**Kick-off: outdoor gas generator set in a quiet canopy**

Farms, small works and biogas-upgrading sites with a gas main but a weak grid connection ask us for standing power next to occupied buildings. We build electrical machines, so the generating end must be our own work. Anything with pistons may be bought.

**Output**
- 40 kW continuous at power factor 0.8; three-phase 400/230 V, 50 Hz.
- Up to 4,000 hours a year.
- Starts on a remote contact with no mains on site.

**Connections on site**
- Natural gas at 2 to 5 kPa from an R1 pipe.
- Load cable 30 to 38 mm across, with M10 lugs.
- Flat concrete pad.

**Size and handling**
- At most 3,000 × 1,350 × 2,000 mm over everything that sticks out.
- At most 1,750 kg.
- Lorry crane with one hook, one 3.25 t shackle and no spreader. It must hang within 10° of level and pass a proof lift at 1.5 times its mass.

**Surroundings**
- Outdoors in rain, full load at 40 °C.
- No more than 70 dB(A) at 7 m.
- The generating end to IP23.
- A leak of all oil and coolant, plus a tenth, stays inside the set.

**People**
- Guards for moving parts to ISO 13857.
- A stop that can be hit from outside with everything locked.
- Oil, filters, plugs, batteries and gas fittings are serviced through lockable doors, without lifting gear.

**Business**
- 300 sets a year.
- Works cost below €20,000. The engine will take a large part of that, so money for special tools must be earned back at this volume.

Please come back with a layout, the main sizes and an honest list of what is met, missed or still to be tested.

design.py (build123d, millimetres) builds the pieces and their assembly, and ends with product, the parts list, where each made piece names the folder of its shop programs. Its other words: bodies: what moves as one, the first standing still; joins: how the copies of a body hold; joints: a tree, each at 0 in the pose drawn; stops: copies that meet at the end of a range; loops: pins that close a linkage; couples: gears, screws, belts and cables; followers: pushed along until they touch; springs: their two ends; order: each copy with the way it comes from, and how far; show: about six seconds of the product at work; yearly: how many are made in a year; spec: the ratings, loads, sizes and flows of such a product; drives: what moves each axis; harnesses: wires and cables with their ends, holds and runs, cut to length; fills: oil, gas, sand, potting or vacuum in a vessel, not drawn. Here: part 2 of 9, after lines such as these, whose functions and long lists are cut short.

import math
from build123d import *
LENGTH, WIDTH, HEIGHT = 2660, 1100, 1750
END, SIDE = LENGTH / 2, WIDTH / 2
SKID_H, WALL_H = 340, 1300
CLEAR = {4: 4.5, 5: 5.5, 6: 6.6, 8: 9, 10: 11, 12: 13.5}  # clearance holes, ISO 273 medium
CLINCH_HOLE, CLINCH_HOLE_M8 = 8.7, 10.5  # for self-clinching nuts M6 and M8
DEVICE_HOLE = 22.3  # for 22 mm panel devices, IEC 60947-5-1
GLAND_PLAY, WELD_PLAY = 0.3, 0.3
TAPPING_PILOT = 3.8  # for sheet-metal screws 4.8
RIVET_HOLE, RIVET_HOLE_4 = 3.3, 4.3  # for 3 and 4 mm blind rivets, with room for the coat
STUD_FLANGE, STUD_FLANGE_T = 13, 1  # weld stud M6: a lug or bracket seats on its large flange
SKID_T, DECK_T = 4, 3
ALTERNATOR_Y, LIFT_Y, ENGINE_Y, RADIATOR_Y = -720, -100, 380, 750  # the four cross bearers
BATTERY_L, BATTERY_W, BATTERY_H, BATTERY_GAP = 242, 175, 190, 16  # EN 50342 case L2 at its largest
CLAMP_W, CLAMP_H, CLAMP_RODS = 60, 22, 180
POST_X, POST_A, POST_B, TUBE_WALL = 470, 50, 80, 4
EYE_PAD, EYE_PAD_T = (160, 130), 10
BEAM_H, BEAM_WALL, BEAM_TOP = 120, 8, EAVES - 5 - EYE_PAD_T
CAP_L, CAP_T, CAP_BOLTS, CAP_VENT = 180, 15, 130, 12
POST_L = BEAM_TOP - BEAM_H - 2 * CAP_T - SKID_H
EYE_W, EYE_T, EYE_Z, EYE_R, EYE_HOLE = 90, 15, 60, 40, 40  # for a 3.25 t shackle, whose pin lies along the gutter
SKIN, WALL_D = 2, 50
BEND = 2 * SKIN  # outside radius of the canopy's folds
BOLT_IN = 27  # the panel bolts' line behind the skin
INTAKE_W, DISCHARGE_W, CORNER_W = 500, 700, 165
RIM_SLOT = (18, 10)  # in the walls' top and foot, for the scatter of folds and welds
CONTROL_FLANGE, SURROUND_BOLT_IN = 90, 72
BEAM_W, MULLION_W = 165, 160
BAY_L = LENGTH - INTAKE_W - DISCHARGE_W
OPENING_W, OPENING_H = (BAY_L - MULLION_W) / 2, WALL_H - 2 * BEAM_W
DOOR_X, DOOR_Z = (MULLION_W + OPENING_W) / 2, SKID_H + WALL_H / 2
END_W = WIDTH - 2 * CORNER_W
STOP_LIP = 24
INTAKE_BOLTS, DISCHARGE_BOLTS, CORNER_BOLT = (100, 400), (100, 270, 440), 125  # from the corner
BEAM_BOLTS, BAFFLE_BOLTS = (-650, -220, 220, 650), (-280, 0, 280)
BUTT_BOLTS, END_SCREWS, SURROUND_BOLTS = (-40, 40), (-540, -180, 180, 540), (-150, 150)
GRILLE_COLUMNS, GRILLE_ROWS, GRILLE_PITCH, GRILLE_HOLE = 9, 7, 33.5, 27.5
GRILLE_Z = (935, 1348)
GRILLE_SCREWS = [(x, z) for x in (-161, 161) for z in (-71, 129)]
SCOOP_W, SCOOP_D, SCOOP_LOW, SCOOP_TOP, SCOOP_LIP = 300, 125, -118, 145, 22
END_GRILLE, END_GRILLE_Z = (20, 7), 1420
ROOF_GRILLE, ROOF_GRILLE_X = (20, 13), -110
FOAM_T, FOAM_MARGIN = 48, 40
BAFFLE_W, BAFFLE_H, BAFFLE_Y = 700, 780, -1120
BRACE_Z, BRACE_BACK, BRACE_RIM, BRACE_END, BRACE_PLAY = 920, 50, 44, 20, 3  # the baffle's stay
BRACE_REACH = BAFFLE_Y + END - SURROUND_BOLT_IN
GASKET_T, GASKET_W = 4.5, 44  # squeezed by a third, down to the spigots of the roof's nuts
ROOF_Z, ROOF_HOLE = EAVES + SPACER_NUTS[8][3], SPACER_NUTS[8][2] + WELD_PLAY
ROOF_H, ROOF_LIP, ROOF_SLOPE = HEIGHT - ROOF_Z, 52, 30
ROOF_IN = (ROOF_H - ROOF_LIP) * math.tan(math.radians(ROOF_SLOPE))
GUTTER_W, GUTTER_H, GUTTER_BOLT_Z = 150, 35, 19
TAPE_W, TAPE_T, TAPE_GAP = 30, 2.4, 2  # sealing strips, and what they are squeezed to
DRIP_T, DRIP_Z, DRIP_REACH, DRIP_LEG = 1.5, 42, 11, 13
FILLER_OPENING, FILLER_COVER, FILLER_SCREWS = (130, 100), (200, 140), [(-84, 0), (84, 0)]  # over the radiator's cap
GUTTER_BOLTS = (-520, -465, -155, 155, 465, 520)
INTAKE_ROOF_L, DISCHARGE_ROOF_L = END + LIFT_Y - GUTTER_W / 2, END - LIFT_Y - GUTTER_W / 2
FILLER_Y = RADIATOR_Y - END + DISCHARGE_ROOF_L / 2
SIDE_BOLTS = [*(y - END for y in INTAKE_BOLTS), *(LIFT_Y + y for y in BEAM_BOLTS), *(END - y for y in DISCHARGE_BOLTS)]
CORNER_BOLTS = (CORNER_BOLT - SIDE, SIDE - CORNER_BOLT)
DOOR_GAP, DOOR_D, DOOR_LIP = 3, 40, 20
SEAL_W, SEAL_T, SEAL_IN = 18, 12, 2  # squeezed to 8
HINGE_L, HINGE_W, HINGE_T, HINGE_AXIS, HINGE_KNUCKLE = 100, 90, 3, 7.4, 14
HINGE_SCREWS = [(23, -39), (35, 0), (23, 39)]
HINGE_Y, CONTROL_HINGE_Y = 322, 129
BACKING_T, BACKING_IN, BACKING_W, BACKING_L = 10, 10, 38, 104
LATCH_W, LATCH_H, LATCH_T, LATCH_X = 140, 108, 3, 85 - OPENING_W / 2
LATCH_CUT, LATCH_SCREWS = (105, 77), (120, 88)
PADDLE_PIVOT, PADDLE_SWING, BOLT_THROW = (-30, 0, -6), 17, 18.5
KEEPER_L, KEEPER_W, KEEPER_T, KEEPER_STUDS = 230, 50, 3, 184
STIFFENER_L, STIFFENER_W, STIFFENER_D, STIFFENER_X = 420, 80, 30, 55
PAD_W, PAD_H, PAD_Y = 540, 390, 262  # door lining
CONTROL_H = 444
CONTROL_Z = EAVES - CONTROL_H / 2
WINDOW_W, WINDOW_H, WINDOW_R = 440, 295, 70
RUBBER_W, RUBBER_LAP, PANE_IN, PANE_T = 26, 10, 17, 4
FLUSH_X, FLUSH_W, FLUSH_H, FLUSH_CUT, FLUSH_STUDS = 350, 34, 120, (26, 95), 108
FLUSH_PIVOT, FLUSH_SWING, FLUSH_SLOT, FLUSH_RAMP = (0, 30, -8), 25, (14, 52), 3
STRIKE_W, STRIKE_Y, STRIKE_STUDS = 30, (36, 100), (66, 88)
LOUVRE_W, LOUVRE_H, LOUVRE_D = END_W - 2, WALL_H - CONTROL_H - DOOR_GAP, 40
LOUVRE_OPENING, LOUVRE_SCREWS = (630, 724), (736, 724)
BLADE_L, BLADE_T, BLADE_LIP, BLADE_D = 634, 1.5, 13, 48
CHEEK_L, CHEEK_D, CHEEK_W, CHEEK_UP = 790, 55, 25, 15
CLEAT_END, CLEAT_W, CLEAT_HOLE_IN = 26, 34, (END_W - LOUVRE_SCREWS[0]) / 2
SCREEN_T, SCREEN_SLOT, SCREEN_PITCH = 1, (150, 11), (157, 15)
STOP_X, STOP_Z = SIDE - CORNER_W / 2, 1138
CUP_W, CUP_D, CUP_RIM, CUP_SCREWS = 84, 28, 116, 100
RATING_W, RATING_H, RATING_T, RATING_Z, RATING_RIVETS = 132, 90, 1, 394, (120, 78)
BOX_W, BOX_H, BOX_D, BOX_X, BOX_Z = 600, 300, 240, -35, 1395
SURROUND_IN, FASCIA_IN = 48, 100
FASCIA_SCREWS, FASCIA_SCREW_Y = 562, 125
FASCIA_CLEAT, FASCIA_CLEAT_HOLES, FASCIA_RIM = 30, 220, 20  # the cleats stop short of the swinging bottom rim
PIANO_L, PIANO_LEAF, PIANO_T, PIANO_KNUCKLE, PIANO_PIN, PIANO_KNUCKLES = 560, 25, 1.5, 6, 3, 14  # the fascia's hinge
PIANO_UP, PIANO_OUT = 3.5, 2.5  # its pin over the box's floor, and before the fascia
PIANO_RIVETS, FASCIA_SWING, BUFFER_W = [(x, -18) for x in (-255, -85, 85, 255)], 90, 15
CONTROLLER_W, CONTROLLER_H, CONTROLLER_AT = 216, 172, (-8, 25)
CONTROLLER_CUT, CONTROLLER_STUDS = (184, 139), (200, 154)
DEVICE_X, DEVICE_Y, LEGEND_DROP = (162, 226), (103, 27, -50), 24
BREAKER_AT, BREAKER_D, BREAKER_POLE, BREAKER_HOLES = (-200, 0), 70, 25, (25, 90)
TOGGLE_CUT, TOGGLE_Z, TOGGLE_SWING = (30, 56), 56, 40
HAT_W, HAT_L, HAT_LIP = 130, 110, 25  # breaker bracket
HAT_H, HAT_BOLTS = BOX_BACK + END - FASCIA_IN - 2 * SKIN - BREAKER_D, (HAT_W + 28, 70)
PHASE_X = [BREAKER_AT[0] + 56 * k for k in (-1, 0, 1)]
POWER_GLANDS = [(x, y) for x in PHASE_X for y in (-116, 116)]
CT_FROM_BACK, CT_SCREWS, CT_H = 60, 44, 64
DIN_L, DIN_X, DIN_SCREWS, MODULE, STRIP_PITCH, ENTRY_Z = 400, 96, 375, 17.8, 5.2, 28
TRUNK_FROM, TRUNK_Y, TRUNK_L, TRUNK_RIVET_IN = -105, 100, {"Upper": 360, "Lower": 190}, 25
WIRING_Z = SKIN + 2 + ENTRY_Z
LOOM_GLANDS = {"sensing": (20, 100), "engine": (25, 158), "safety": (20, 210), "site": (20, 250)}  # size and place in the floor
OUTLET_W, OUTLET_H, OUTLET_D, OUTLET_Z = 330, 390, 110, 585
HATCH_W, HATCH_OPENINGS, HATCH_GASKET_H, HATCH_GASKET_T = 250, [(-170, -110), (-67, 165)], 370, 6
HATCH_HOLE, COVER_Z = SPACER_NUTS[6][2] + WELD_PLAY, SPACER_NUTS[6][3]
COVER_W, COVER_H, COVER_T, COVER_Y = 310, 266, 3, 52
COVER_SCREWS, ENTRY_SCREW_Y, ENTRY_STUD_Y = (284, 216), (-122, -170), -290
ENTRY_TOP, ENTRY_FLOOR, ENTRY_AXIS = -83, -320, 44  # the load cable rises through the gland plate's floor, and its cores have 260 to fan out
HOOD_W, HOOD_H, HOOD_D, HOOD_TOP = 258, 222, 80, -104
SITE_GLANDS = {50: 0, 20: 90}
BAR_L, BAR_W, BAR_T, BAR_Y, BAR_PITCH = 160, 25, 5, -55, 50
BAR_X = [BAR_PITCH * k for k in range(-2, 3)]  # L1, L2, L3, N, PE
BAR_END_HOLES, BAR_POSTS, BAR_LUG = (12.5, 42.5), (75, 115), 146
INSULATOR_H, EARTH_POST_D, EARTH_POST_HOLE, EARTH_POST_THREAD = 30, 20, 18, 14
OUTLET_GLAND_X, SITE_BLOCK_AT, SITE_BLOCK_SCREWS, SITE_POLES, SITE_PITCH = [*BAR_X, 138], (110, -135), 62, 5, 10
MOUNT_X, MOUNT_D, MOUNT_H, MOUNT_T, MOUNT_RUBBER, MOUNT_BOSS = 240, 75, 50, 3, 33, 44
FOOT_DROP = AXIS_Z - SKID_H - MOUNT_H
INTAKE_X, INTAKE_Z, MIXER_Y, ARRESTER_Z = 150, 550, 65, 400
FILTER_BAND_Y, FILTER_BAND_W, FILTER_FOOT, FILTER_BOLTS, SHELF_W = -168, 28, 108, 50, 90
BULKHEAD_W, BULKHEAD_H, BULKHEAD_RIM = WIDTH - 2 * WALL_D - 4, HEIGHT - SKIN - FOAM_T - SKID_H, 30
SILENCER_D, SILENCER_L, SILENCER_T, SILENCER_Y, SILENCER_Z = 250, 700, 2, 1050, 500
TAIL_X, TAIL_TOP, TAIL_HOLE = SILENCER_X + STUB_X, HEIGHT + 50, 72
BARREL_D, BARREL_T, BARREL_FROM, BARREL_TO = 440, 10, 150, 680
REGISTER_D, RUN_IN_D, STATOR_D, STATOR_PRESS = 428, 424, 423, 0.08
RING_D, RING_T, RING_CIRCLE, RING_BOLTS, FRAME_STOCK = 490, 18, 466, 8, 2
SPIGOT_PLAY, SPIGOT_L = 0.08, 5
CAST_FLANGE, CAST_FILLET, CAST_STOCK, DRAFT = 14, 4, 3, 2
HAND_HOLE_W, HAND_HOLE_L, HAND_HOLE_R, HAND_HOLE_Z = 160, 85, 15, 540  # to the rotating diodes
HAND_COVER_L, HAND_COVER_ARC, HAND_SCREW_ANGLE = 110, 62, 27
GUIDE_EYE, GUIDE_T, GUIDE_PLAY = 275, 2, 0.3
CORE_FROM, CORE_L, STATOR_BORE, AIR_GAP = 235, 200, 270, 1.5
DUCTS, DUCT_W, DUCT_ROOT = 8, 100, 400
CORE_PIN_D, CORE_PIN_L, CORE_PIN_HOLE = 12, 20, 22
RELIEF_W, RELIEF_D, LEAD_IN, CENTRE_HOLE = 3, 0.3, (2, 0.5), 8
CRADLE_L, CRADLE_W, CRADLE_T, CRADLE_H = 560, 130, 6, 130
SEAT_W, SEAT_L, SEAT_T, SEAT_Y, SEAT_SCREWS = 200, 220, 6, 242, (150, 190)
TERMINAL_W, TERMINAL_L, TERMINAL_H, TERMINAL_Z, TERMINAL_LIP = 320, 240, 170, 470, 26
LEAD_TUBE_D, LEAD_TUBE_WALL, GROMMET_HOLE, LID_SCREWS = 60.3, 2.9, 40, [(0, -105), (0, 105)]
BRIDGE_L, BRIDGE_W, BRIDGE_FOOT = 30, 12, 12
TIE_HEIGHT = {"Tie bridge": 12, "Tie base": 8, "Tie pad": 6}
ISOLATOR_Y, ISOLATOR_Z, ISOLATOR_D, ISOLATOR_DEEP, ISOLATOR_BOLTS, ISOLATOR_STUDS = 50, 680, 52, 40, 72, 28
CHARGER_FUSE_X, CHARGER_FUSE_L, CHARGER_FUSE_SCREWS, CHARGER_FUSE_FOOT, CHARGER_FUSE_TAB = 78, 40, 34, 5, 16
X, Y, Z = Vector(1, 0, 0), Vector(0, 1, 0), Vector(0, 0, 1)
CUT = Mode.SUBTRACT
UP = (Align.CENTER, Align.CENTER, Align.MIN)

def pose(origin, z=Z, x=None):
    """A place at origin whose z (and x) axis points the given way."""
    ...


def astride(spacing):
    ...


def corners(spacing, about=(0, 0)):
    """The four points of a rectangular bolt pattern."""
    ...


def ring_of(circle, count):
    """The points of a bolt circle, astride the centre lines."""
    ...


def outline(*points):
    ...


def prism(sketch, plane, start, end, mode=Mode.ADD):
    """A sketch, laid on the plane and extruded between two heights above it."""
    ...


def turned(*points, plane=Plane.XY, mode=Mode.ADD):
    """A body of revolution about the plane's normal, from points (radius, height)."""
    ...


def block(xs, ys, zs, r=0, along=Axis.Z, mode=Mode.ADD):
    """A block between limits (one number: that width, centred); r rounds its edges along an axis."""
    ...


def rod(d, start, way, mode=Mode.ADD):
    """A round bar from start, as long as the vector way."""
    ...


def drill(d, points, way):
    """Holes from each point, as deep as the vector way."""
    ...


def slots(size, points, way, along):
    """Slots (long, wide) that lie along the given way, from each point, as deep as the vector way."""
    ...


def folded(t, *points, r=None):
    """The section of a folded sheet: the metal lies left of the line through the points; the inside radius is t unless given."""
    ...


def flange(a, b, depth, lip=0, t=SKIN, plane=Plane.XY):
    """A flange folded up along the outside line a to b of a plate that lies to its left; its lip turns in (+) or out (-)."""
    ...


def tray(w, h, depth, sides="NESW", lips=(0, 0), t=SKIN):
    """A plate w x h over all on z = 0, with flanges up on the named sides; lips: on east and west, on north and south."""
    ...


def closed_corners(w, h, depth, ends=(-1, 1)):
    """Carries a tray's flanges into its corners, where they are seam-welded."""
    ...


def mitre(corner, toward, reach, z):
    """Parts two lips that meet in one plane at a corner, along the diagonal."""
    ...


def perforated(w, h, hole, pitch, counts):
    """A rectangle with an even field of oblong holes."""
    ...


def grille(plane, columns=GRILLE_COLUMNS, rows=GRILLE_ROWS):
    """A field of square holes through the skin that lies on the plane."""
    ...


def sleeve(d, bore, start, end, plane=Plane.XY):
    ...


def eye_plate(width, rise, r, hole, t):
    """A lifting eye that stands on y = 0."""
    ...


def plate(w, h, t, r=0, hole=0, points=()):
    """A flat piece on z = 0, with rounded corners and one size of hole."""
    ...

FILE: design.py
def make_battery_clamp():
    with BuildPart() as clamp:
        tray(BATTERY_L, CLAMP_W, CLAMP_H, "NS", t=DECK_T)
        drill(CLEAR[8], [(-CLAMP_RODS / 2, 0), (CLAMP_RODS / 2, 0)], Z * DECK_T)
    return clamp.part


# ======== Lifting frame

def box_tube(w, h, wall, length):
    with BuildPart() as tube:
        with BuildSketch():
            RectangleRounded(w, h, 2 * wall)
            RectangleRounded(w - 2 * wall, h - 2 * wall, wall, mode=CUT)
        extrude(amount=length)
    return tube.part


def make_lifting_post():
    return box_tube(POST_A, POST_B, TUBE_WALL, POST_L)


def make_lifting_beam():
    """Thick-walled, for the whole set hangs by the eye on its top face."""
    return box_tube(POST_B, BEAM_H, BEAM_WALL, 2 * POST_X + POST_A)


def make_lifting_cap():
    with BuildPart() as cap:
        add(plate(POST_A, CAP_L, CAP_T, 5, CLEAR[12], [(0, y) for y in astride(CAP_BOLTS)]))
        Hole(CAP_VENT / 2)  # vents the post in welding and stoving
    return cap.part


def make_lifting_pad():
    """Leads the eye's pull into both webs of the beam."""
    return plate(*EYE_PAD, EYE_PAD_T, 10)


def make_lifting_eye():
    return eye_plate(EYE_W, EYE_Z, EYE_R, EYE_HOLE, EYE_T)


def make_eye_seal():
    """Squeezed between beam and gutter, it keeps rain out of the eye's slot."""
    with BuildPart() as seal:
        block(EYE_T + 2 * SEAL_W, EYE_W + 2 * SEAL_W, (-SEAL_T, 0))
        block(EYE_T, EYE_W, (-SEAL_T, 0), mode=CUT)
    return seal.part


# ======== Canopy walls

def corner_panel(width, bolts, end_flange):
    """A side wall that wraps round the corner as a post; origin at the corner's foot, the side along y, the post along x."""
    side = Plane.YZ
    end = Plane((0, 0, 0), x_dir=-X, z_dir=Y)
    prism(folded(SKIN, (WALL_D - BEND, width), (0, width), (0, 0), (CORNER_W, 0), (CORNER_W, end_flange)), Plane.XY, BEND, WALL_H - BEND)
    door_stop = folded(SKIN, (WALL_D - SKIN, width + STOP_LIP), (WALL_D - SKIN, width), (WALL_D - BEND, width))
    prism(door_stop, Plane.XY, BEAM_W + 1, WALL_H - BEAM_W - 1)
    flange((BEND, 0), (width - BEND, 0), WALL_D, plane=side)
    flange((width - BEND, WALL_H), (BEND, WALL_H), WALL_D, plane=side)
    flange((BEND - CORNER_W, 0), (-BEND, 0), WALL_D, plane=end)
    flange((-BEND, WALL_H), (BEND - CORNER_W, WALL_H), WALL_D, plane=end)
    for z in (0, WALL_H - BEND):
        mitre((0, 0), (1, 1), WALL_D, z)
    slots(RIM_SLOT, [(CORNER_BOLT, BOLT_IN), *((BOLT_IN, y) for y in bolts)], Z * WALL_H, Y)
    drill(CLEAR[8], [(BOLT_IN, width, z + dz) for z in (BEAM_W / 2, WALL_H - BEAM_W / 2) for dz in BUTT_BOLTS], -Y * SKIN)
    drill(CLEAR[8], [(0, width - u, WALL_H / 2 + s * HINGE_Y + v) for s in (-1, 1) for u, v in HINGE_SCREWS], X * SKIN)


def intake_panel():
    corner_panel(INTAKE_W, INTAKE_BOLTS, CONTROL_FLANGE)
    drill(CLEAR[8], [(CORNER_W, SURROUND_BOLT_IN, CONTROL_Z - SKID_H + z) for z in SURROUND_BOLTS], -X * SKIN)
    drill(CLEAR[8], [(CORNER_W, SURROUND_BOLT_IN, BRACE_Z - BOLT_IN - SKID_H)], -X * SKIN)  # for the baffle's stay
    for z in GRILLE_Z:
        grille(Plane((0, INTAKE_W / 2, z - SKID_H), x_dir=Y, z_dir=X))
        drill(CLEAR[5], [(0, INTAKE_W / 2 + u, z - SKID_H + v) for u, v in GRILLE_SCREWS], X * SKIN)


def make_left_intake_panel():
    with BuildPart() as panel:
        intake_panel()
        drill(CLEAR[8], [(CORNER_W - u, 0, CONTROL_Z - SKID_H + s * CONTROL_HINGE_Y + v) for s in (-1, 1) for u, v in HINGE_SCREWS], Y * SKIN)
    return panel.part


ENTRY_SCREWS, ENTRY_STUDS = ([(x, y) for x in astride(COVER_SCREWS[0]) for y in levels] for levels in (ENTRY_SCREW_Y, [ENTRY_STUD_Y]))
HATCH_SCREWS = corners(COVER_SCREWS, (0, COVER_Y)) + ENTRY_SCREWS


def make_right_intake_panel():
    middle, stop, outlet = CORNER_W / 2, STOP_Z - SKID_H, OUTLET_Z - SKID_H
    with BuildPart() as panel:
        intake_panel()
        with Locations((middle, 0, stop)):
            block(CUP_W + 1, (0, SKIN), CUP_W + 1, mode=CUT)
        drill(CLEAR[4], [(x, 0, z) for x, z in corners((CUP_SCREWS, CUP_SCREWS), (middle, stop))], Y * SKIN)
        drill(RIVET_HOLE, [(x, 0, z) for x, z in corners(RATING_RIVETS, (middle, RATING_Z - SKID_H))], Y * SKIN)
        with Locations((0, INTAKE_W / 2, outlet)):  # hatch of the outlet box
            for opening in HATCH_OPENINGS:
                block((0, SKIN), HATCH_W, opening, 10, Axis.X, CUT)
            drill(HATCH_HOLE, [(0, u, v) for u, v in HATCH_SCREWS], X * SKIN)
        mirror(about=Plane.YZ, mode=Mode.REPLACE)
    return panel.part


def make_right_discharge_panel():
    with BuildPart() as panel:
        corner_panel(DISCHARGE_W, DISCHARGE_BOLTS, WALL_D)
    return panel.part


def make_left_discharge_panel():
    with BuildPart() as panel:
        add(make_right_discharge_panel())
        mirror(about=Plane.YZ, mode=Mode.REPLACE)
    return panel.part


def make_wall_beam():
    """Sill or header of a side's two doors; its door stops stand toward +y."""
    with BuildPart() as beam:
        tray(BAY_L, BEAM_W, WALL_D - BEND)
        door_stop = folded(SKIN, (BEAM_W / 2, WALL_D - BEND), (BEAM_W / 2, WALL_D - SKIN), (BEAM_W / 2 + STOP_LIP, WALL_D - SKIN))
        reach = OPENING_W / 2 - STOP_LIP - 0.5
        for x in (-DOOR_X, DOOR_X):
            prism(door_stop, Plane.YZ, x - reach, x + reach)
        slots(RIM_SLOT, [(x, -BEAM_W / 2, BOLT_IN) for x in BEAM_BOLTS], Y * SKIN, X)
        drill(CLEAR[8], [(-BAY_L / 2, y, BOLT_IN) for y in BUTT_BOLTS], X * BAY_L)
    return beam.part


def make_centre_post():
    with BuildPart() as post:
        tray(MULLION_W, OPENING_H, WALL_D, lips=(-STOP_LIP, 0))
        drill(6, [(x, 0, WALL_D) for x in astride(KEEPER_STUDS)], -Z * SKIN)
    return post.part


def make_latch_keeper():
    """Drops over two studs behind the post; both doors' bolts catch on it."""
    with BuildPart() as keeper:
        block(KEEPER_L, KEEPER_W, (0, KEEPER_T), 5)
        with BuildSketch():
            with Locations([(x, -KEEPER_W / 2) for x in astride(KEEPER_STUDS)]):
                SlotCenterToCenter(KEEPER_W, CLEAR[6], 90)
        extrude(amount=KEEPER_T, mode=CUT)
    return keeper.part


def make_latch_strike():
    with BuildPart() as strike:
        block(STRIKE_W, STRIKE_Y, (0, KEEPER_T), 3)
        with BuildSketch():
            with Locations([(-STRIKE_W / 2, y) for y in STRIKE_STUDS]):
                SlotCenterToCenter(STRIKE_W, CLEAR[6])
        extrude(amount=KEEPER_T, mode=CUT)
    return strike.part


def make_end_panel():
    """The radiator end's wall; it comes off for cleaning the core."""
    with BuildPart() as panel:
        tray(LOUVRE_W, WALL_H - SKIN, LOUVRE_D, "NS")
        drill(CLEAR[8], [(s * LOUVRE_SCREWS[0] / 2, y) for s in (-1, 1) for y in END_SCREWS], Z * SKIN)
        grille(Plane((0, END_GRILLE_Z - DOOR_Z, 0)), *END_GRILLE)
    return panel.part


def make_air_scoop():
    """Behind each grille: its sloping floor, seam-welded to the cheeks, sheds rain and turns the air upward; its three lips are bedded in sealant. Built on its back."""
    knee, inner, sill = SCOOP_LOW + SCOOP_D, SCOOP_W / 2 - BEND, (SCOOP_LOW + SKIN, SCOOP_D - SKIN)
    with BuildPart() as scoop:
        flange((SCOOP_W / 2, SCOOP_LOW), (SCOOP_W / 2, SCOOP_TOP), SCOOP_D, -SCOOP_LIP)
        flange((-SCOOP_W / 2, SCOOP_TOP), (-SCOOP_W / 2, SCOOP_LOW), SCOOP_D, -SCOOP_LIP)
        slope = outline((SCOOP_LOW, 0), (knee + BEND, 0), (knee + BEND, BEND + 1), (knee - 2 * BEND - 1, BEND + 1), (SCOOP_LOW, SCOOP_D - BEND))
        prism(slope, Plane.YZ, -SCOOP_W, SCOOP_W, CUT)
        prism(folded(SKIN, (knee - 2 * BEND, 2 * BEND), (knee, 0), (SCOOP_TOP, 0)), Plane.YZ, -inner, inner)
        prism(folded(SKIN, (sill[0] - SCOOP_LIP, sill[1]), sill, (knee - BEND, BEND)), Plane.YZ, *astride(SCOOP_W - 2 * (SKIN + WELD_PLAY)))
        drill(TAPPING_PILOT, [(x, y, SCOOP_D) for x, y in GRILLE_SCREWS], -Z * SKIN)
    return scoop.part


def make_intake_baffle():
    """Stands behind the louvre, so that sound has no straight way out."""
    with BuildPart() as baffle:
        tray(BAFFLE_W, BAFFLE_H, WALL_D)
        drill(CLEAR[8], [(x, -BAFFLE_H / 2, BOLT_IN) for x in BAFFLE_BOLTS], Y * SKIN)
    return baffle.part


def make_baffle_stay():
    """A rib welded across the baffle's back, whose two arms are bolted to the corner posts. Built on its top, with the baffle's back on y = 0."""
    long = BRACE_BACK + BRACE_REACH + BRACE_END
    with BuildPart() as stay:
        with Locations((0, long / 2 - BRACE_BACK)):
            tray(END_W, long, BRACE_RIM, "ESW", t=DECK_T)
        block(BAFFLE_W + 2 * BRACE_PLAY, (0, 2 * long), (0, DECK_T), BRACE_PLAY, mode=CUT)
        slots(RIM_SLOT, [(-END_W / 2, BRACE_REACH, BOLT_IN)], X * END_W, Y)
    return stay.part


# ======== Acoustic lining: melamine foam, which bears 200 C beside the silencer; it stops short of the flanges, so that a spanner reaches their bolts

def lining(w, h):
    return plate(w - 2 * FOAM_MARGIN, h - 2 * FOAM_MARGIN, FOAM_T)


def make_discharge_lining():
    return lining(DISCHARGE_W - FOAM_MARGIN, WALL_H)


def make_intake_lining():
    return lining(INTAKE_W - FOAM_MARGIN, 2 * (OUTLET_Z - SKID_H))


def make_beam_lining():
    return lining(BAY_L, BEAM_W)


def make_post_lining():
    return plate(MULLION_W - 2 * BEND, OPENING_H - 2 * FOAM_MARGIN, FOAM_T)


def make_baffle_lining():
    return plate(BAFFLE_W - 2 * BEND, BAFFLE_H - 2 * FOAM_MARGIN, FOAM_T)


def make_end_lining():
    with BuildPart() as foam:
        add(lining(END_W, WALL_H))
        block(END_W, (END_GRILLE_Z - DOOR_Z - END_GRILLE[1] * GRILLE_PITCH / 2, WALL_H), (0, FOAM_T), mode=CUT)
    return foam.part


def make_intake_roof_lining():
    return plate(BULKHEAD_W, INTAKE_ROOF_L - 2 * WALL_D - BEND, FOAM_T)


def make_discharge_roof_lining():
    """It ends at the filler's hatch."""
    with BuildPart() as foam:
        block(BULKHEAD_W, (WALL_D + SKIN - DISCHARGE_ROOF_L / 2, FILLER_Y - FILLER_OPENING[1] / 2), (0, FOAM_T))
    return foam.part


def make_bulkhead_lining():
    """Closes on the bulkhead's top edge, between the filler's hatch and the roof's grille."""
    with BuildPart() as foam:
        block(BULKHEAD_W, (FILLER_OPENING[1] / 2, SILENCER_Y - RADIATOR_Y - ROOF_GRILLE[1] * GRILLE_PITCH / 2), (0, FOAM_T))
    return foam.part


def make_door_lining():
    return plate(PAD_W, PAD_H, DOOR_D - 5)


# ======== Roof

ROOF_LINE = [(SIDE, 0), (SIDE, ROOF_LIP), (SIDE - ROOF_IN, ROOF_H), (ROOF_IN - SIDE, ROOF_H), (-SIDE, ROOF_LIP), (-SIDE, 0)]


def roof(length, middle):
    """A chamfered lid with a flange turned in along each side; origin under its middle."""
    prism(folded(SKIN, (SIDE - WALL_D, 0), *ROOF_LINE, (WALL_D - SIDE, 0)), Plane.XZ, -length / 2, length / 2)
    drill(ROOF_HOLE, [(s * (SIDE - BOLT_IN), y - middle) for s in (-1, 1) for y in SIDE_BOLTS if abs(y - middle) < length / 2], Z * SKIN)


def make_intake_roof():
    with BuildPart() as lid:
        roof(INTAKE_ROOF_L, INTAKE_ROOF_L / 2 - END)
    return lid.part


def make_discharge_roof():
    middle = END - DISCHARGE_ROOF_L / 2
    with BuildPart() as lid:
        roof(DISCHARGE_ROOF_L, middle)
        drill(TAIL_HOLE, [(TAIL_X, SILENCER_Y - middle, ROOF_H)], -Z * SKIN)
        grille(Plane((ROOF_GRILLE_X, SILENCER_Y - middle, ROOF_H - SKIN)), *ROOF_GRILLE)  # hot air leaves upward
        with Locations((0, FILLER_Y, ROOF_H)):
            block(*FILLER_OPENING, (-SKIN, 0), 20, mode=CUT)
            drill(ROOF_HOLE, FILLER_SCREWS, -Z * SKIN)
    return lid.part


def roof_cap():
    """The plate that closes a roof section from inside, y = 0 to SKIN."""
    with BuildSketch() as gable:
        Polygon(*ROOF_LINE, align=None)
        offset(amount=-SKIN, kind=Kind.INTERSECTION)
        fillet(gable.vertices(), SKIN)
    prism(gable.sketch, Plane.XZ, -SKIN, 0)


def make_roof_end_cap():
    reach = SIDE - WALL_D - SKIN
    with BuildPart() as cap:
        roof_cap()
        block(2 * (reach + SKIN), (0, SKIN), (0, BEND + 1), mode=CUT)  # reliefs
        prism(folded(SKIN, (0, 2 * BEND), (0, 0), (CONTROL_FLANGE, 0)), Plane.YZ, -reach, reach)
        drill(ROOF_HOLE, [(x, BOLT_IN) for x in CORNER_BOLTS], Z * SKIN)
    return cap.part


def make_roof_gutter_cap():
    with BuildPart() as cap:
        roof_cap()
        drill(CLEAR[8], [(x, 0, GUTTER_BOLT_Z) for x in GUTTER_BOLTS], Y * SKIN)
    return cap.part


def make_roof_gutter():
    """The cross channel between the roof sections; the lifting eye stands in it."""
    with BuildPart() as gutter:
        tray(WIDTH, GUTTER_W - 2 * TAPE_GAP, GUTTER_H, "NS")
        drill(CLEAR[8], [(x, -GUTTER_W / 2, GUTTER_BOLT_Z) for x in GUTTER_BOLTS], Y * GUTTER_W)
        block(EYE_T + 4, EYE_W + 4, (0, SKIN), 2, mode=CUT)
    return gutter.part


def make_gutter_tape():
    """Seals the lap between gutter and cap."""
    return plate(WIDTH - BEND, TAPE_W, TAPE_T, 0, CLEAR[8], [(x, 0) for x in GUTTER_BOLTS])


def make_drip_strip():
    """Seam-welded to a gutter cap, it throws the roof's water over the lap into the gutter."""
    with BuildPart() as strip:
        prism(folded(DRIP_T, (-DRIP_REACH, DRIP_Z - DRIP_REACH), (0, DRIP_Z), (0, DRIP_Z + DRIP_LEG)), Plane.YZ, *astride(WIDTH - 2 * BEND))
    return strip.part


def make_filler_cover():
    return plate(*FILLER_COVER, COVER_T, 20, CLEAR[8], FILLER_SCREWS)


def make_filler_gasket():
    with BuildPart() as gasket:
        add(plate(*FILLER_COVER, GASKET_T, 10, ROOF_HOLE, FILLER_SCREWS))
        block(*FILLER_OPENING, (0, GASKET_T), 20, mode=CUT)
    return gasket.part


def make_roof_gasket():
    with BuildPart() as gasket:
        block(WIDTH - 2 * BEND, LENGTH - 2 * BEND, (0, GASKET_T))
        block(WIDTH - 2 * (BEND + GASKET_W), LENGTH - 2 * (BEND + GASKET_W), (0, GASKET_T), mode=CUT)
        block(END_W + 2 * SKIN, (GASKET_W - END, CONTROL_FLANGE - END), (0, GASKET_T))  # on the control door's surround
        drill(ROOF_HOLE, [(s * (SIDE - BOLT_IN), y) for s in (-1, 1) for y in SIDE_BOLTS], Z * GASKET_T)
        drill(ROOF_HOLE, [(x, s * (END - BOLT_IN)) for s in (-1, 1) for x in CORNER_BOLTS], Z * GASKET_T)
    return gasket.part


# ======== Doors: built on their outer face, the hinges toward +x

def door(opening_w, opening_h, hinge_y):
    """A pan whose rim presses into the seal; the upright edges are folded twice."""
    tray(opening_w - 2 * DOOR_GAP, opening_h - 2 * DOOR_GAP, DOOR_D, lips=(DOOR_LIP, 0))
    drill(CLEAR[8], [(opening_w / 2 - u, s * hinge_y + v) for s in (-1, 1) for u, v in HINGE_SCREWS], Z * SKIN)


def make_service_door():
    with BuildPart() as leaf:
        door(OPENING_W, OPENING_H, HINGE_Y)
        with Locations((LATCH_X, 0)):
            block(*LATCH_CUT, (0, SKIN), 6, mode=CUT)
            drill(CLEAR[6], corners(LATCH_SCREWS), Z * SKIN)
    return leaf.part


def window_shape(inset, zs, mode=Mode.ADD):
    block(WINDOW_W - 2 * inset, WINDOW_H - 2 * inset, zs, WINDOW_R - inset, mode=mode)


def make_control_door():
    with BuildPart() as leaf:
        door(END_W, CONTROL_H, CONTROL_HINGE_Y)
        window_shape(RUBBER_LAP, (0, SKIN), CUT)
        with Locations((-FLUSH_X, 0)):
            block(*FLUSH_CUT, (0, SKIN), 1, mode=CUT)
            drill(CLEAR[4], [(0, -FLUSH_STUDS / 2), (0, FLUSH_STUDS / 2)], Z * SKIN)
    return leaf.part


def make_door_stiffener():
    with BuildPart() as hat:
        tray(STIFFENER_L, STIFFENER_W, STIFFENER_D, "NS", (0, -DOOR_LIP))
    return hat.part


def make_window_rubber():
    """An H section: one groove takes the door's edge, the other the pane."""
    with BuildPart() as rubber:
        window_shape(0, (-7, SKIN + 7))
        window_shape(RUBBER_W, (-7, SKIN + 7), CUT)
        fillet(rubber.edges().group_by(Axis.Z)[0], 6)
        with BuildSketch():
            Rectangle(2 * WINDOW_W, 2 * WINDOW_H)
            RectangleRounded(WINDOW_W - 2 * RUBBER_LAP, WINDOW_H - 2 * RUBBER_LAP, WINDOW_R - RUBBER_LAP, mode=CUT)
        extrude(amount=SKIN, mode=CUT)
        add(make_window_pane(), mode=CUT)
    return rubber.part


def make_window_pane():
    with BuildPart() as pane:
        window_shape(PANE_IN, ((SKIN - PANE_T) / 2, (SKIN + PANE_T) / 2))
    return pane.part


def door_seal(w, h):
    """Soft foam: squeezed by a third, it pushes on the latch with about 70 N."""
    with BuildPart() as seal:
        with BuildSketch():
            Rectangle(w - 2 * SEAL_IN, h - 2 * SEAL_IN)
            Rectangle(w - 2 * (SEAL_IN + SEAL_W), h - 2 * (SEAL_IN + SEAL_W), mode=CUT)
        extrude(amount=-SEAL_T)
    return seal.part


def make_service_door_seal():
    return door_seal(OPENING_W, OPENING_H)


def make_control_door_seal():
    """Its head meets the roof gasket."""
    return door_seal(END_W, CONTROL_H + 2 * SEAL_IN)


def hinge_leaf(hand, knuckles):
    """The axis runs along y over the seam; z points out of the wall."""
    block((hand * (HINGE_KNUCKLE / 2 + 1), hand * HINGE_W / 2), HINGE_L, (0, HINGE_T))
    fillet(edges().filter_by(Axis.Z).group_by(Axis.X)[-1 if hand > 0 else 0], 5)
    for start, end in knuckles:
        rod(HINGE_KNUCKLE, (0, start, HINGE_AXIS), Y * (end - start))
        block((0, hand * HINGE_KNUCKLE), (start, end), (0.5, HINGE_T))
    drill(CLEAR[8], [(hand * u, v) for u, v in HINGE_SCREWS], Z * HINGE_T)


def make_hinge_frame_leaf():
    with BuildPart() as leaf:
        hinge_leaf(1, [(-HINGE_L / 2, -HINGE_L / 4), (HINGE_L / 4, HINGE_L / 2)])
        rod(8, (0, -HINGE_L / 2, HINGE_AXIS), Y * HINGE_L)  # pin
    return leaf.part


def make_hinge_door_leaf():
    with BuildPart() as leaf:
        hinge_leaf(-1, [(0.1 - HINGE_L / 4, HINGE_L / 4 - 0.1)])
        rod(8.1, (0, -HINGE_L / 2, HINGE_AXIS), Y * HINGE_L, CUT)
    return leaf.part


def make_hinge_backing_plate():
    """Welded behind the skin and tapped M8 for one leaf."""
    with BuildPart() as backing:
        block((BACKING_IN, BACKING_IN + BACKING_W), BACKING_L, (0, BACKING_T), 3)
        drill(8, HINGE_SCREWS, Z * BACKING_T)
    return backing.part


def make_latch_pan():
    """Recessed paddle latch; z points out of the door, and the bolt shoots toward -x."""
    with BuildPart() as pan:
        block(LATCH_W, LATCH_H, (0, LATCH_T), 11)
        fillet(pan.edges().group_by(Axis.Z)[-1], 2)
        block(114, 84, (0, 7), 12)  # raised rim
        chamfer(pan.edges().group_by(Axis.Z)[-1], 3)
        block(104, 76, (-24, 0), 6)
        block((-42, 30), 32, (-76, -24))  # the bolt's case
        block(100, 72, (-22, 7), 5, mode=CUT)
        block((-33.5, 6), 9, (-74, -22), mode=CUT)
        block((-42, BOLT_THROW), 22.2, (-63.1, -52.9), mode=CUT)
        rod(5.1, Vector(PADDLE_PIVOT) - Y * 38, Y * 76, CUT)
        drill(CLEAR[6], corners(LATCH_SCREWS), Z * LATCH_T)
    return pan.part


def make_latch_paddle():
    with BuildPart() as paddle:
        block((-46, 24), 68, (2, 6), 5)
        fillet(paddle.edges().group_by(Axis.Z)[-1], 1.5)
        block((-33, -27), 68, (-6, 2))
        rod(10, Vector(PADDLE_PIVOT) - Y * 35.8, Y * 71.6)
        rod(5, Vector(PADDLE_PIVOT) - Y * 38, Y * 76)
        prism(outline((-33.5, -6), (-33.5, -28), (-21, -48), (-21, -72), (-15, -72), (-15, -46), (-27, -26), (-27, -6)), Plane.XZ, -4, 4)  # the finger that draws the bolt
        rod(18, (-3, 0, 2), Z * 4, CUT)
    return paddle.part


def make_latch_lock():
    with BuildPart() as lock:
        with Locations((-3, 0)):
            turned((0, -14), (9, -14), (9, 6), (13, 6), (11.5, 9), (0, 9))
            block(2, 10, (4, 9), mode=CUT)  # keyway
    return lock.part


def make_latch_bolt():
    with BuildPart() as bolt:
        prism(outline((-60, -53), (-60, -54), (-46, -63), (0, -63), (0, -53)), Plane.XZ, -11, 11)  # its bevel lets the door slam
        block((-40.5, -15), 10, (-63, -53), mode=CUT)
    return bolt.part


def make_flush_latch_body():
    with BuildPart() as body:
        block(FLUSH_W, FLUSH_H, (0, 4), 4)
        chamfer(body.edges().group_by(Axis.Z)[-1], 1.5)
        block(25, 94, (-20, 0), 1)
        block(20, (-36, 44), (-18, 4), mode=CUT)
        block(6.4, (16, 34), (-20, -18), mode=CUT)
        block(16, (-52, -41), (3, 4), 2, mode=CUT)  # release button
        rod(4.1, Vector(FLUSH_PIVOT) - X * 12.5, X * 25, CUT)
        for s in (-1, 1):
            rod(4, (0, s * FLUSH_STUDS / 2, 0), -Z * 10)
    return body.part


def make_flush_latch_lever():
    grip = WALL_D + KEEPER_T
    with BuildPart() as lever:
        block(19.4, (-35, 36), (0, 5), 2)
        rod(15, (0, -18, 5), Z * 1.5)  # lock barrel
        block(1.5, (-22, -14), (3, 6.5), mode=CUT)
        rod(9, Vector(FLUSH_PIVOT) - X * 9.8, X * 19.6)
        rod(4, Vector(FLUSH_PIVOT) - X * 12.5, X * 25)
        prism(outline((26, 0), (26, -grip - 10), (50, -grip - 10), (50, -grip - FLUSH_RAMP), (38, -grip), (34, -grip), (34, 0)), Plane.YZ, -3, 3)  # the hook's ramp draws the door in
    return lever.part


# ======== Louvre, stop button cup, rating plate

def make_louvre_panel():
    with BuildPart() as panel:
        tray(LOUVRE_W, LOUVRE_H, LOUVRE_D, "NS")
        block(*LOUVRE_OPENING, (0, SKIN), mode=CUT)
        drill(CLEAR[8], corners(LOUVRE_SCREWS), Z * SKIN)
    return panel.part


def make_louvre_blade():
    """A drip lip, then up and inward at 45 degrees."""
    with BuildPart() as blade:
        prism(folded(BLADE_T, (0, 0), (BLADE_LIP, 0), (BLADE_LIP + BLADE_D, BLADE_D)), Plane.YZ, -BLADE_L / 2, BLADE_L / 2)
    return blade.part


def make_louvre_cheek():
    with BuildPart() as cheek:
        tray(CHEEK_D, CHEEK_L, CHEEK_W, "EW")
    return cheek.part


def make_rodent_screen():
    with BuildPart() as screen:
        counts = BLADE_L // SCREEN_PITCH[0], CHEEK_L // SCREEN_PITCH[1] - 1
        prism(perforated(BLADE_L + 2 * CHEEK_W, CHEEK_L, SCREEN_SLOT, SCREEN_PITCH, counts), Plane.XY, 0, SCREEN_T)
    return screen.part


def cleat(leg, end, hole, inset, along):
    """An angle with its heel on the y axis: one leg on z = 0 toward -x with a row of holes, the other up."""
    with BuildPart() as angle:
        with Locations((-leg / 2, 0)):
            tray(leg, 2 * (max(along) + end), leg, "E")
        drill(hole, [(-inset, y) for y in along], Z * SKIN)
    return angle.part


def make_louvre_cleat():
    return cleat(CLEAT_W, CLEAT_END, CLEAR[8], CLEAT_HOLE_IN, astride(LOUVRE_SCREWS[1]))


def make_end_cleat():
    return cleat(CLEAT_W, CLEAT_END, CLEAR[8], CLEAT_HOLE_IN, END_SCREWS)


def make_stop_button_cup():
    """A seam-welded box that sinks the mushroom head into the post; built on its back."""
    with BuildPart() as cup:
        tray(CUP_W, CUP_W, CUP_D + SKIN)
        closed_corners(CUP_W, CUP_W, CUP_D + SKIN)
        drill(DEVICE_HOLE, [(0, 0)], Z * SKIN)
    return cup.part


def make_stop_button_rim():
    """Welded to the cup's mouth, it laps the post's opening."""
    with BuildPart() as rim:
        add(plate(CUP_RIM, CUP_RIM, SKIN, 8, CLEAR[4], corners((CUP_SCREWS, CUP_SCREWS))))
        block(CUP_W - 2 * SKIN, CUP_W - 2 * SKIN, (0, SKIN), mode=CUT)
    return rim.part


def make_rating_plate():
    return plate(RATING_W, RATING_H, RATING_T, 3, RIVET_HOLE, corners(RATING_RIVETS))


# ======== Control box

def make_control_surround():
    """The wall behind the control door, built on its front: x is mirrored, as on the door."""
    with BuildPart() as surround:
        tray(END_W, CONTROL_H, CONTROL_FLANGE - SURROUND_IN)
        with Locations((-BOX_X, BOX_Z - CONTROL_Z)):
            block(BOX_W, BOX_H, (0, SKIN), mode=CUT)
        with Locations((-FLUSH_X, FLUSH_SLOT[1] / 2)):
            block(*FLUSH_SLOT, (0, SKIN), 1, mode=CUT)
        drill(6, [(-FLUSH_X, y) for y in STRIKE_STUDS], Z * SKIN)
        drill(CLEAR[8], [(-END_W / 2, y, SURROUND_BOLT_IN - SURROUND_IN) for y in SURROUND_BOLTS], X * END_W)
    return surround.part

def make_control_box():
    """Back, roof and floor in one; seen from the front, with the outside of the back on z = 0."""
    with BuildPart() as box:
        tray(BOX_W, BOX_H + 2 * SKIN, BOX_D, "NS")
        drill(20 + GLAND_PLAY, POWER_GLANDS, Z * SKIN)
        for length, y in zip(TRUNK_L.values(), (TRUNK_Y, -TRUNK_Y)):
            drill(RIVET_HOLE_4, [(TRUNK_FROM + x, y) for x, _ in trunk_rivets(length)], Z * SKIN)
        for size, x in LOOM_GLANDS.values():
            drill(size + GLAND_PLAY, [(x, -BOX_H / 2, WIRING_Z)], -Y * SKIN)
        drill(CLEAR[6], corners(HAT_BOLTS, BREAKER_AT), Z * SKIN)
        drill(RIVET_HOLE_4, [(x, -BOX_H / 2, WALL_D + BOX_D - FASCIA_IN + PIANO_OUT - y) for x, y in PIANO_RIVETS], -Y * SKIN)
        drill(CLEAR[5], [(DIN_X + s * DIN_SCREWS / 2, 0) for s in (-1, 1)], Z * SKIN)
        drill(CLEAR[4], [(x, -BOX_H / 2, SKIN + CT_FROM_BACK + s * CT_SCREWS / 2) for x in PHASE_X for s in (-1, 1)], -Y * SKIN)
    return box.part


def make_control_box_side():
    return plate(BOX_D, BOX_H + 2 * SKIN, SKIN, BEND)


def make_fascia_cleat():
    """With a hole at each end it fits either side; the upper one takes the nut."""
    return cleat(FASCIA_CLEAT, FASCIA_CLEAT / 2, CLINCH_HOLE, (BOX_W - FASCIA_SCREWS) / 2, astride(FASCIA_CLEAT_HOLES))


FASCIA_HOLES = [(x, FASCIA_SCREW_Y) for x in astride(FASCIA_SCREWS)]


def make_fascia():
    """Its top and bottom edges are folded back, so that it bears a blow on the stop button. With two screws out it folds down and bares the rail."""
    with BuildPart() as fascia:
        tray(BOX_W - 4, BOX_H - 2 * PIANO_UP, FASCIA_RIM, "NS")
        mirror(about=Plane.XY, mode=Mode.REPLACE)
        drill(CLEAR[6], FASCIA_HOLES, -Z * SKIN)
        drill(DEVICE_HOLE, [(x, y) for x in DEVICE_X for y in DEVICE_Y], -Z * SKIN)
        with Locations(CONTROLLER_AT):
            block(*CONTROLLER_CUT, (-SKIN, 0), 1, mode=CUT)
            drill(CLEAR[4], corners(CONTROLLER_STUDS), -Z * SKIN)
        with Locations(BREAKER_AT):
            block(*TOGGLE_CUT, (-SKIN, 0), 2, mode=CUT)
    return fascia.part


def piano_leaf(first, reach, under):
    """One leaf of a continuous hinge, with every other knuckle; the pin lies along x."""
    pitch = PIANO_L / PIANO_KNUCKLES
    block(PIANO_L, (0, reach), (under, under + PIANO_T))
    rod(PIANO_KNUCKLE, -X * PIANO_L / 2, X * PIANO_L)
    with Locations([((k + 0.5) * pitch - PIANO_L / 2, 0) for k in range(first, PIANO_KNUCKLES, 2)]):
        block(pitch + 0.4, PIANO_KNUCKLE + 1, 2 * PIANO_KNUCKLE, mode=CUT)


def make_fascia_hinge_fixed_leaf():
    with BuildPart() as leaf:
        piano_leaf(0, -PIANO_LEAF, -PIANO_UP)
        rod(PIANO_PIN, -X * PIANO_L / 2, X * PIANO_L)
        drill(RIVET_HOLE_4, PIANO_RIVETS, -Z * PIANO_KNUCKLE)
    return leaf.part


def make_fascia_hinge_moving_leaf():
    with BuildPart() as leaf:
        piano_leaf(1, PIANO_LEAF, -PIANO_T)
        rod(PIANO_PIN + 0.2, -X * PIANO_L / 2, X * PIANO_L, CUT)
    return leaf.part


def make_fascia_buffer():
    """On the front edge of the box's floor; the open fascia lies on it."""
    return plate(PIANO_L, BUFFER_W, PIANO_UP + PIANO_OUT)


def make_legend_plate():
    """Clamped under a lamp's collar."""
    with BuildPart() as legend:
        block(28, (-LEGEND_DROP - 8, 14), (0, 1), 2)
        drill(DEVICE_HOLE, [(0, 0)], Z)
    return legend.part


def make_breaker_bracket():
    with BuildPart() as hat:
        tray(HAT_W, HAT_L, HAT_H, "EW", (-HAT_LIP, 0))
        drill(CLEAR[5], corners(BREAKER_HOLES), Z * SKIN)
        drill(CLEAR[6], corners(HAT_BOLTS), Z * HAT_H)
    return hat.part


def make_outlet_box():
    with BuildPart() as box:
        tray(OUTLET_W, OUTLET_H, OUTLET_D)
        closed_corners(OUTLET_W, OUTLET_H, OUTLET_D)
        drill(CLEAR[6], [(x, BAR_Y + y) for x in BAR_X for y in BAR_POSTS], Z * SKIN)
        drill(20 + GLAND_PLAY, [(x, OUTLET_H / 2, SKIN + INSULATOR_H + 2 * BAR_T) for x in OUTLET_GLAND_X], -Y * SKIN)
        drill(CLEAR[4], [Vector(SITE_BLOCK_AT) + X * x for x in astride(SITE_BLOCK_SCREWS)], Z * SKIN)
    return box.part


def make_outlet_bar():
    """Its free end is a standard 25 bar end: holes of 11 at 12.5 and 42.5."""
    with BuildPart() as bar:
        block(BAR_W, (0, BAR_L), (0, BAR_T))
        drill(CLEAR[10], [(0, y) for y in BAR_END_HOLES], Z * BAR_T)
        drill(CLEAR[6], [(0, y) for y in BAR_POSTS], Z * BAR_T)
        drill(CLINCH_HOLE_M8, [(0, BAR_LUG)], Z * BAR_T)
    return bar.part


def make_neutral_link():
    """Earths the star point."""
    return plate(BAR_W, BAR_PITCH + BAR_W, BAR_T, 0, CLEAR[6], [(0, y) for y in astride(BAR_PITCH)])


def make_earth_post():
    """Plug-welded into the outlet box, it carries the earth bar and so earths box and wall."""
    with BuildPart() as post:
        Cylinder(EARTH_POST_D / 2, INSULATOR_H, align=UP)
        drill(6, [(0, 0, INSULATOR_H)], -Z * EARTH_POST_HOLE)
    return post.part


def make_hatch_gasket():
    """Under cover and gland plate, and behind the seam between them."""
    with BuildPart() as gasket:
        add(plate(COVER_W, HATCH_GASKET_H, HATCH_GASKET_T, 5, HATCH_HOLE, HATCH_SCREWS))
        for opening in HATCH_OPENINGS:
            block(HATCH_W, opening, (0, HATCH_GASKET_T), 10, mode=CUT)
    return gasket.part


def make_outlet_cover():
    return plate(COVER_W, COVER_H, COVER_T, 5, CLEAR[6], corners(COVER_SCREWS))


def make_gland_plate():
    """A window to the outlet box, and a floor that is folded outward for the glands; origin in the hatch's middle."""
    heel, reach = ENTRY_FLOOR + 3 * COVER_T, COVER_T + TAPE_GAP + HOOD_D - SKIN - 1
    with BuildPart() as angle:
        block(COVER_W, (heel, ENTRY_TOP), (0, COVER_T), 5)
        prism(folded(COVER_T, (ENTRY_FLOOR, reach), (ENTRY_FLOOR, 0), (heel, 0)), Plane.YZ, *astride(HATCH_W))
        block(HATCH_W, HATCH_OPENINGS[0], (0, COVER_T), 10, mode=CUT)
        drill(CLEAR[6], ENTRY_SCREWS, Z * COVER_T)
        for size, x in SITE_GLANDS.items():
            drill(size + GLAND_PLAY, [(x, ENTRY_FLOOR, ENTRY_AXIS)], Y * COVER_T)
    return angle.part


def make_cable_hood():
    """Goes over the site's cables once they are connected. Built on its face."""
    with BuildPart() as hood:
        with Locations((0, HOOD_TOP - HOOD_H / 2)):
            tray(HOOD_W, HOOD_H, HOOD_D, "NEW", ((HOOD_W - COVER_W) / 2, HOOD_TOP - ENTRY_TOP))
            closed_corners(HOOD_W, HOOD_H, HOOD_D - BEND - 1, [1])
        drill(CLEAR[6], [(x, y, HOOD_D) for x, y in ENTRY_SCREWS + ENTRY_STUDS], -Z * SKIN)
    return hood.part


def make_hood_gasket():
    with BuildPart() as gasket:
        block(COVER_W, (ENTRY_FLOOR + 3 * COVER_T, ENTRY_TOP), (0, TAPE_T), 5)
        block(HOOD_W - 2 * SKIN, (ENTRY_FLOOR, HOOD_TOP - SKIN), (0, TAPE_T), mode=CUT)
        drill(CLEAR[6], ENTRY_SCREWS, Z * TAPE_T)
        drill(STUD_FLANGE + 1, ENTRY_STUDS, Z * TAPE_T)
    return gasket.part


def make_tie_bridge():
    """Welded on by its feet; a harness lies along it, and the tie passes under it."""
    side = [(BRIDGE_L / 2 + BRIDGE_FOOT, SKIN), (BRIDGE_L / 2, SKIN), (BRIDGE_L / 2, TIE_HEIGHT["Tie bridge"])]
    with BuildPart() as bridge:
        prism(folded(SKIN, *side, *[(-x, z) for x, z in side[::-1]]), Plane.XZ, -BRIDGE_W / 2, BRIDGE_W / 2)
    return bridge.part


CHARGER_FUSE_HOLES = [(CHARGER_FUSE_X + x, 0) for x in astride(CHARGER_FUSE_SCREWS)]


def make_isolator_plate():
    """Laps over the left-hand lifting post; origin on the switch's axis."""
    with BuildPart() as flat:
        block((-55, ISOLATOR_Y - LIFT_Y + 25), 90, (-SKID_T, 0), 8)
        drill(ISOLATOR_D + 1, [(0, 0)], -Z * SKID_T)
        drill(CLEAR[6], [(x, 0) for x in astride(ISOLATOR_BOLTS)], -Z * SKID_T)
        drill(5, CHARGER_FUSE_HOLES, -Z * SKID_T)
    return flat.part


# ======== Alternator: z along the axis, away from the engine; y up

def barrel_bores():
    """What is bored from each end: a register for the casting, and from the drive end the core's seat up to its shoulder."""
    length, rolled, seat, register = BARREL_TO - BARREL_FROM, BARREL_D / 2 - BARREL_T, CORE_FROM - BARREL_FROM, SPIGOT_L + GUIDE_PLAY + GUIDE_T
    mouth = [(REGISTER_D / 2 + 1, 0), (REGISTER_D / 2, 1), (REGISTER_D / 2, register)]
    return ([*mouth, (RUN_IN_D / 2, register), (RUN_IN_D / 2, seat - LEAD_IN[0]), (STATOR_D / 2, seat), (STATOR_D / 2, seat + CORE_L), (rolled, seat + CORE_L)],
            [(r, length - z) for r, z in [(rolled, register), *mouth[::-1]]])


CORE_PIN_WAY = X.rotate(Axis.Z, 180 / DUCTS)  # inward, through the middle of a land
CORE_PIN_AT = Z * CORE_L / 2 - CORE_PIN_WAY * BARREL_D / 2
HAND_SCREWS = [Rot(0, 0, 180 + s * HAND_SCREW_ANGLE) * pose((BARREL_D / 2, 0, HAND_HOLE_Z - BARREL_FROM), X) for s in (-1, 1)]


def make_stator_barrel():
    front, rear = barrel_bores()
    with BuildPart() as barrel:
        turned(*front, *rear, (BARREL_D / 2, BARREL_TO - BARREL_FROM), (BARREL_D / 2, 0))
        drill(LEAD_TUBE_D + WELD_PLAY, [(0, 0, TERMINAL_Z - BARREL_FROM)], Y * BARREL_D)
        drill(CORE_PIN_D, [CORE_PIN_AT + Z * (CORE_FROM - BARREL_FROM)], CORE_PIN_WAY * CORE_PIN_HOLE)
        with Locations((0, 0, HAND_HOLE_Z - BARREL_FROM)):
            block((-BARREL_D, 0), HAND_HOLE_W, HAND_HOLE_L, HAND_HOLE_R, Axis.X, CUT)
        with Locations(*HAND_SCREWS):
            rod(6, (0, 0, 1), -Z * 2 * BARREL_T, CUT)
    return barrel.part


def make_lead_tube():
    """Encloses the leads between barrel and terminal box."""
    with BuildPart() as tube:
        sleeve(LEAD_TUBE_D, LEAD_TUBE_D - 2 * LEAD_TUBE_WALL, BARREL_D / 2 - BARREL_T - SEAT_Y, 0)
    return tube.part


def make_air_guide():
    """Bedded in silicone behind the adapter's spigot, it leads the air over the end turns into the fan's eye."""
    with BuildPart() as guide:
        sleeve(REGISTER_D - 0.6, GUIDE_EYE, 0, GUIDE_T)
    return guide.part


def make_barrel_ring():
    with BuildPart() as ring:
        sleeve(RING_D, BARREL_D + WELD_PLAY, 0, RING_T)
        drill(10, ring_of(RING_CIRCLE, RING_BOLTS), Z * RING_T)
    return ring.part


def make_alternator_cradle():
    """A channel whose two webs are cut to the barrel; built standing on its sole."""
    r = 1.5 * CRADLE_T
    shoulder = math.sqrt((BARREL_D / 2) ** 2 - (FOOT_DROP - CRADLE_H) ** 2) + 20
    with BuildPart() as cradle:
        section = folded(CRADLE_T, (-CRADLE_W / 2, CRADLE_H), (-CRADLE_W / 2, 0), (CRADLE_W / 2, 0), (CRADLE_W / 2, CRADLE_H), r=r)
        prism(section, Plane.YZ, -CRADLE_L / 2, CRADLE_L / 2)
        rod(BARREL_D, (0, -CRADLE_W, FOOT_DROP), Y * 2 * CRADLE_W, CUT)
        for s in (-1, 1):
            prism(outline((s * shoulder, CRADLE_H), (s * CRADLE_L / 2, CRADLE_H), (s * CRADLE_L / 2, 0.4 * CRADLE_H)), Plane.XZ, -CRADLE_W, CRADLE_W, CUT)
        drill(CLEAR[12], [(-MOUNT_X, 0), (MOUNT_X, 0)], Z * CRADLE_T)
    return cradle.part


def make_air_filter_stand():
    """Carries the overhanging filter, from the adapter's two top bolts."""
    face, shelf, bolts = BARREL_FROM - CAST_FLANGE - SKID_T, INTAKE_Z - FILTER_FOOT, ring_of(RING_CIRCLE, RING_BOLTS)[1:3]
    half, (left, right) = bolts[0][0] + 25, (INTAKE_X + x for x in astride(SHELF_W))
    with BuildPart() as stand:
        prism(folded(SKID_T, (0, face), (shelf, face), (shelf, FILTER_BAND_W - FILTER_BAND_Y)), Plane.YZ, -half, right)
        with BuildSketch():
            Polygon((0, 0), (half, BARREL_D / 3), (right, shelf - 40), (right, shelf), (left, shelf), (left, shelf - 40), (-half, RING_D / 2), (-half, BARREL_D / 3), align=None)
            Circle(BARREL_D / 2 + 1, mode=CUT)
        extrude(amount=BARREL_TO, mode=Mode.INTERSECT)
        drill(CLEAR[10], bolts, Z * BARREL_FROM)
        drill(CLEAR[8], [(INTAKE_X + x, shelf, -y) for x, y, _ in FILTER_FEET], -Y * SKID_T)
    return stand.part
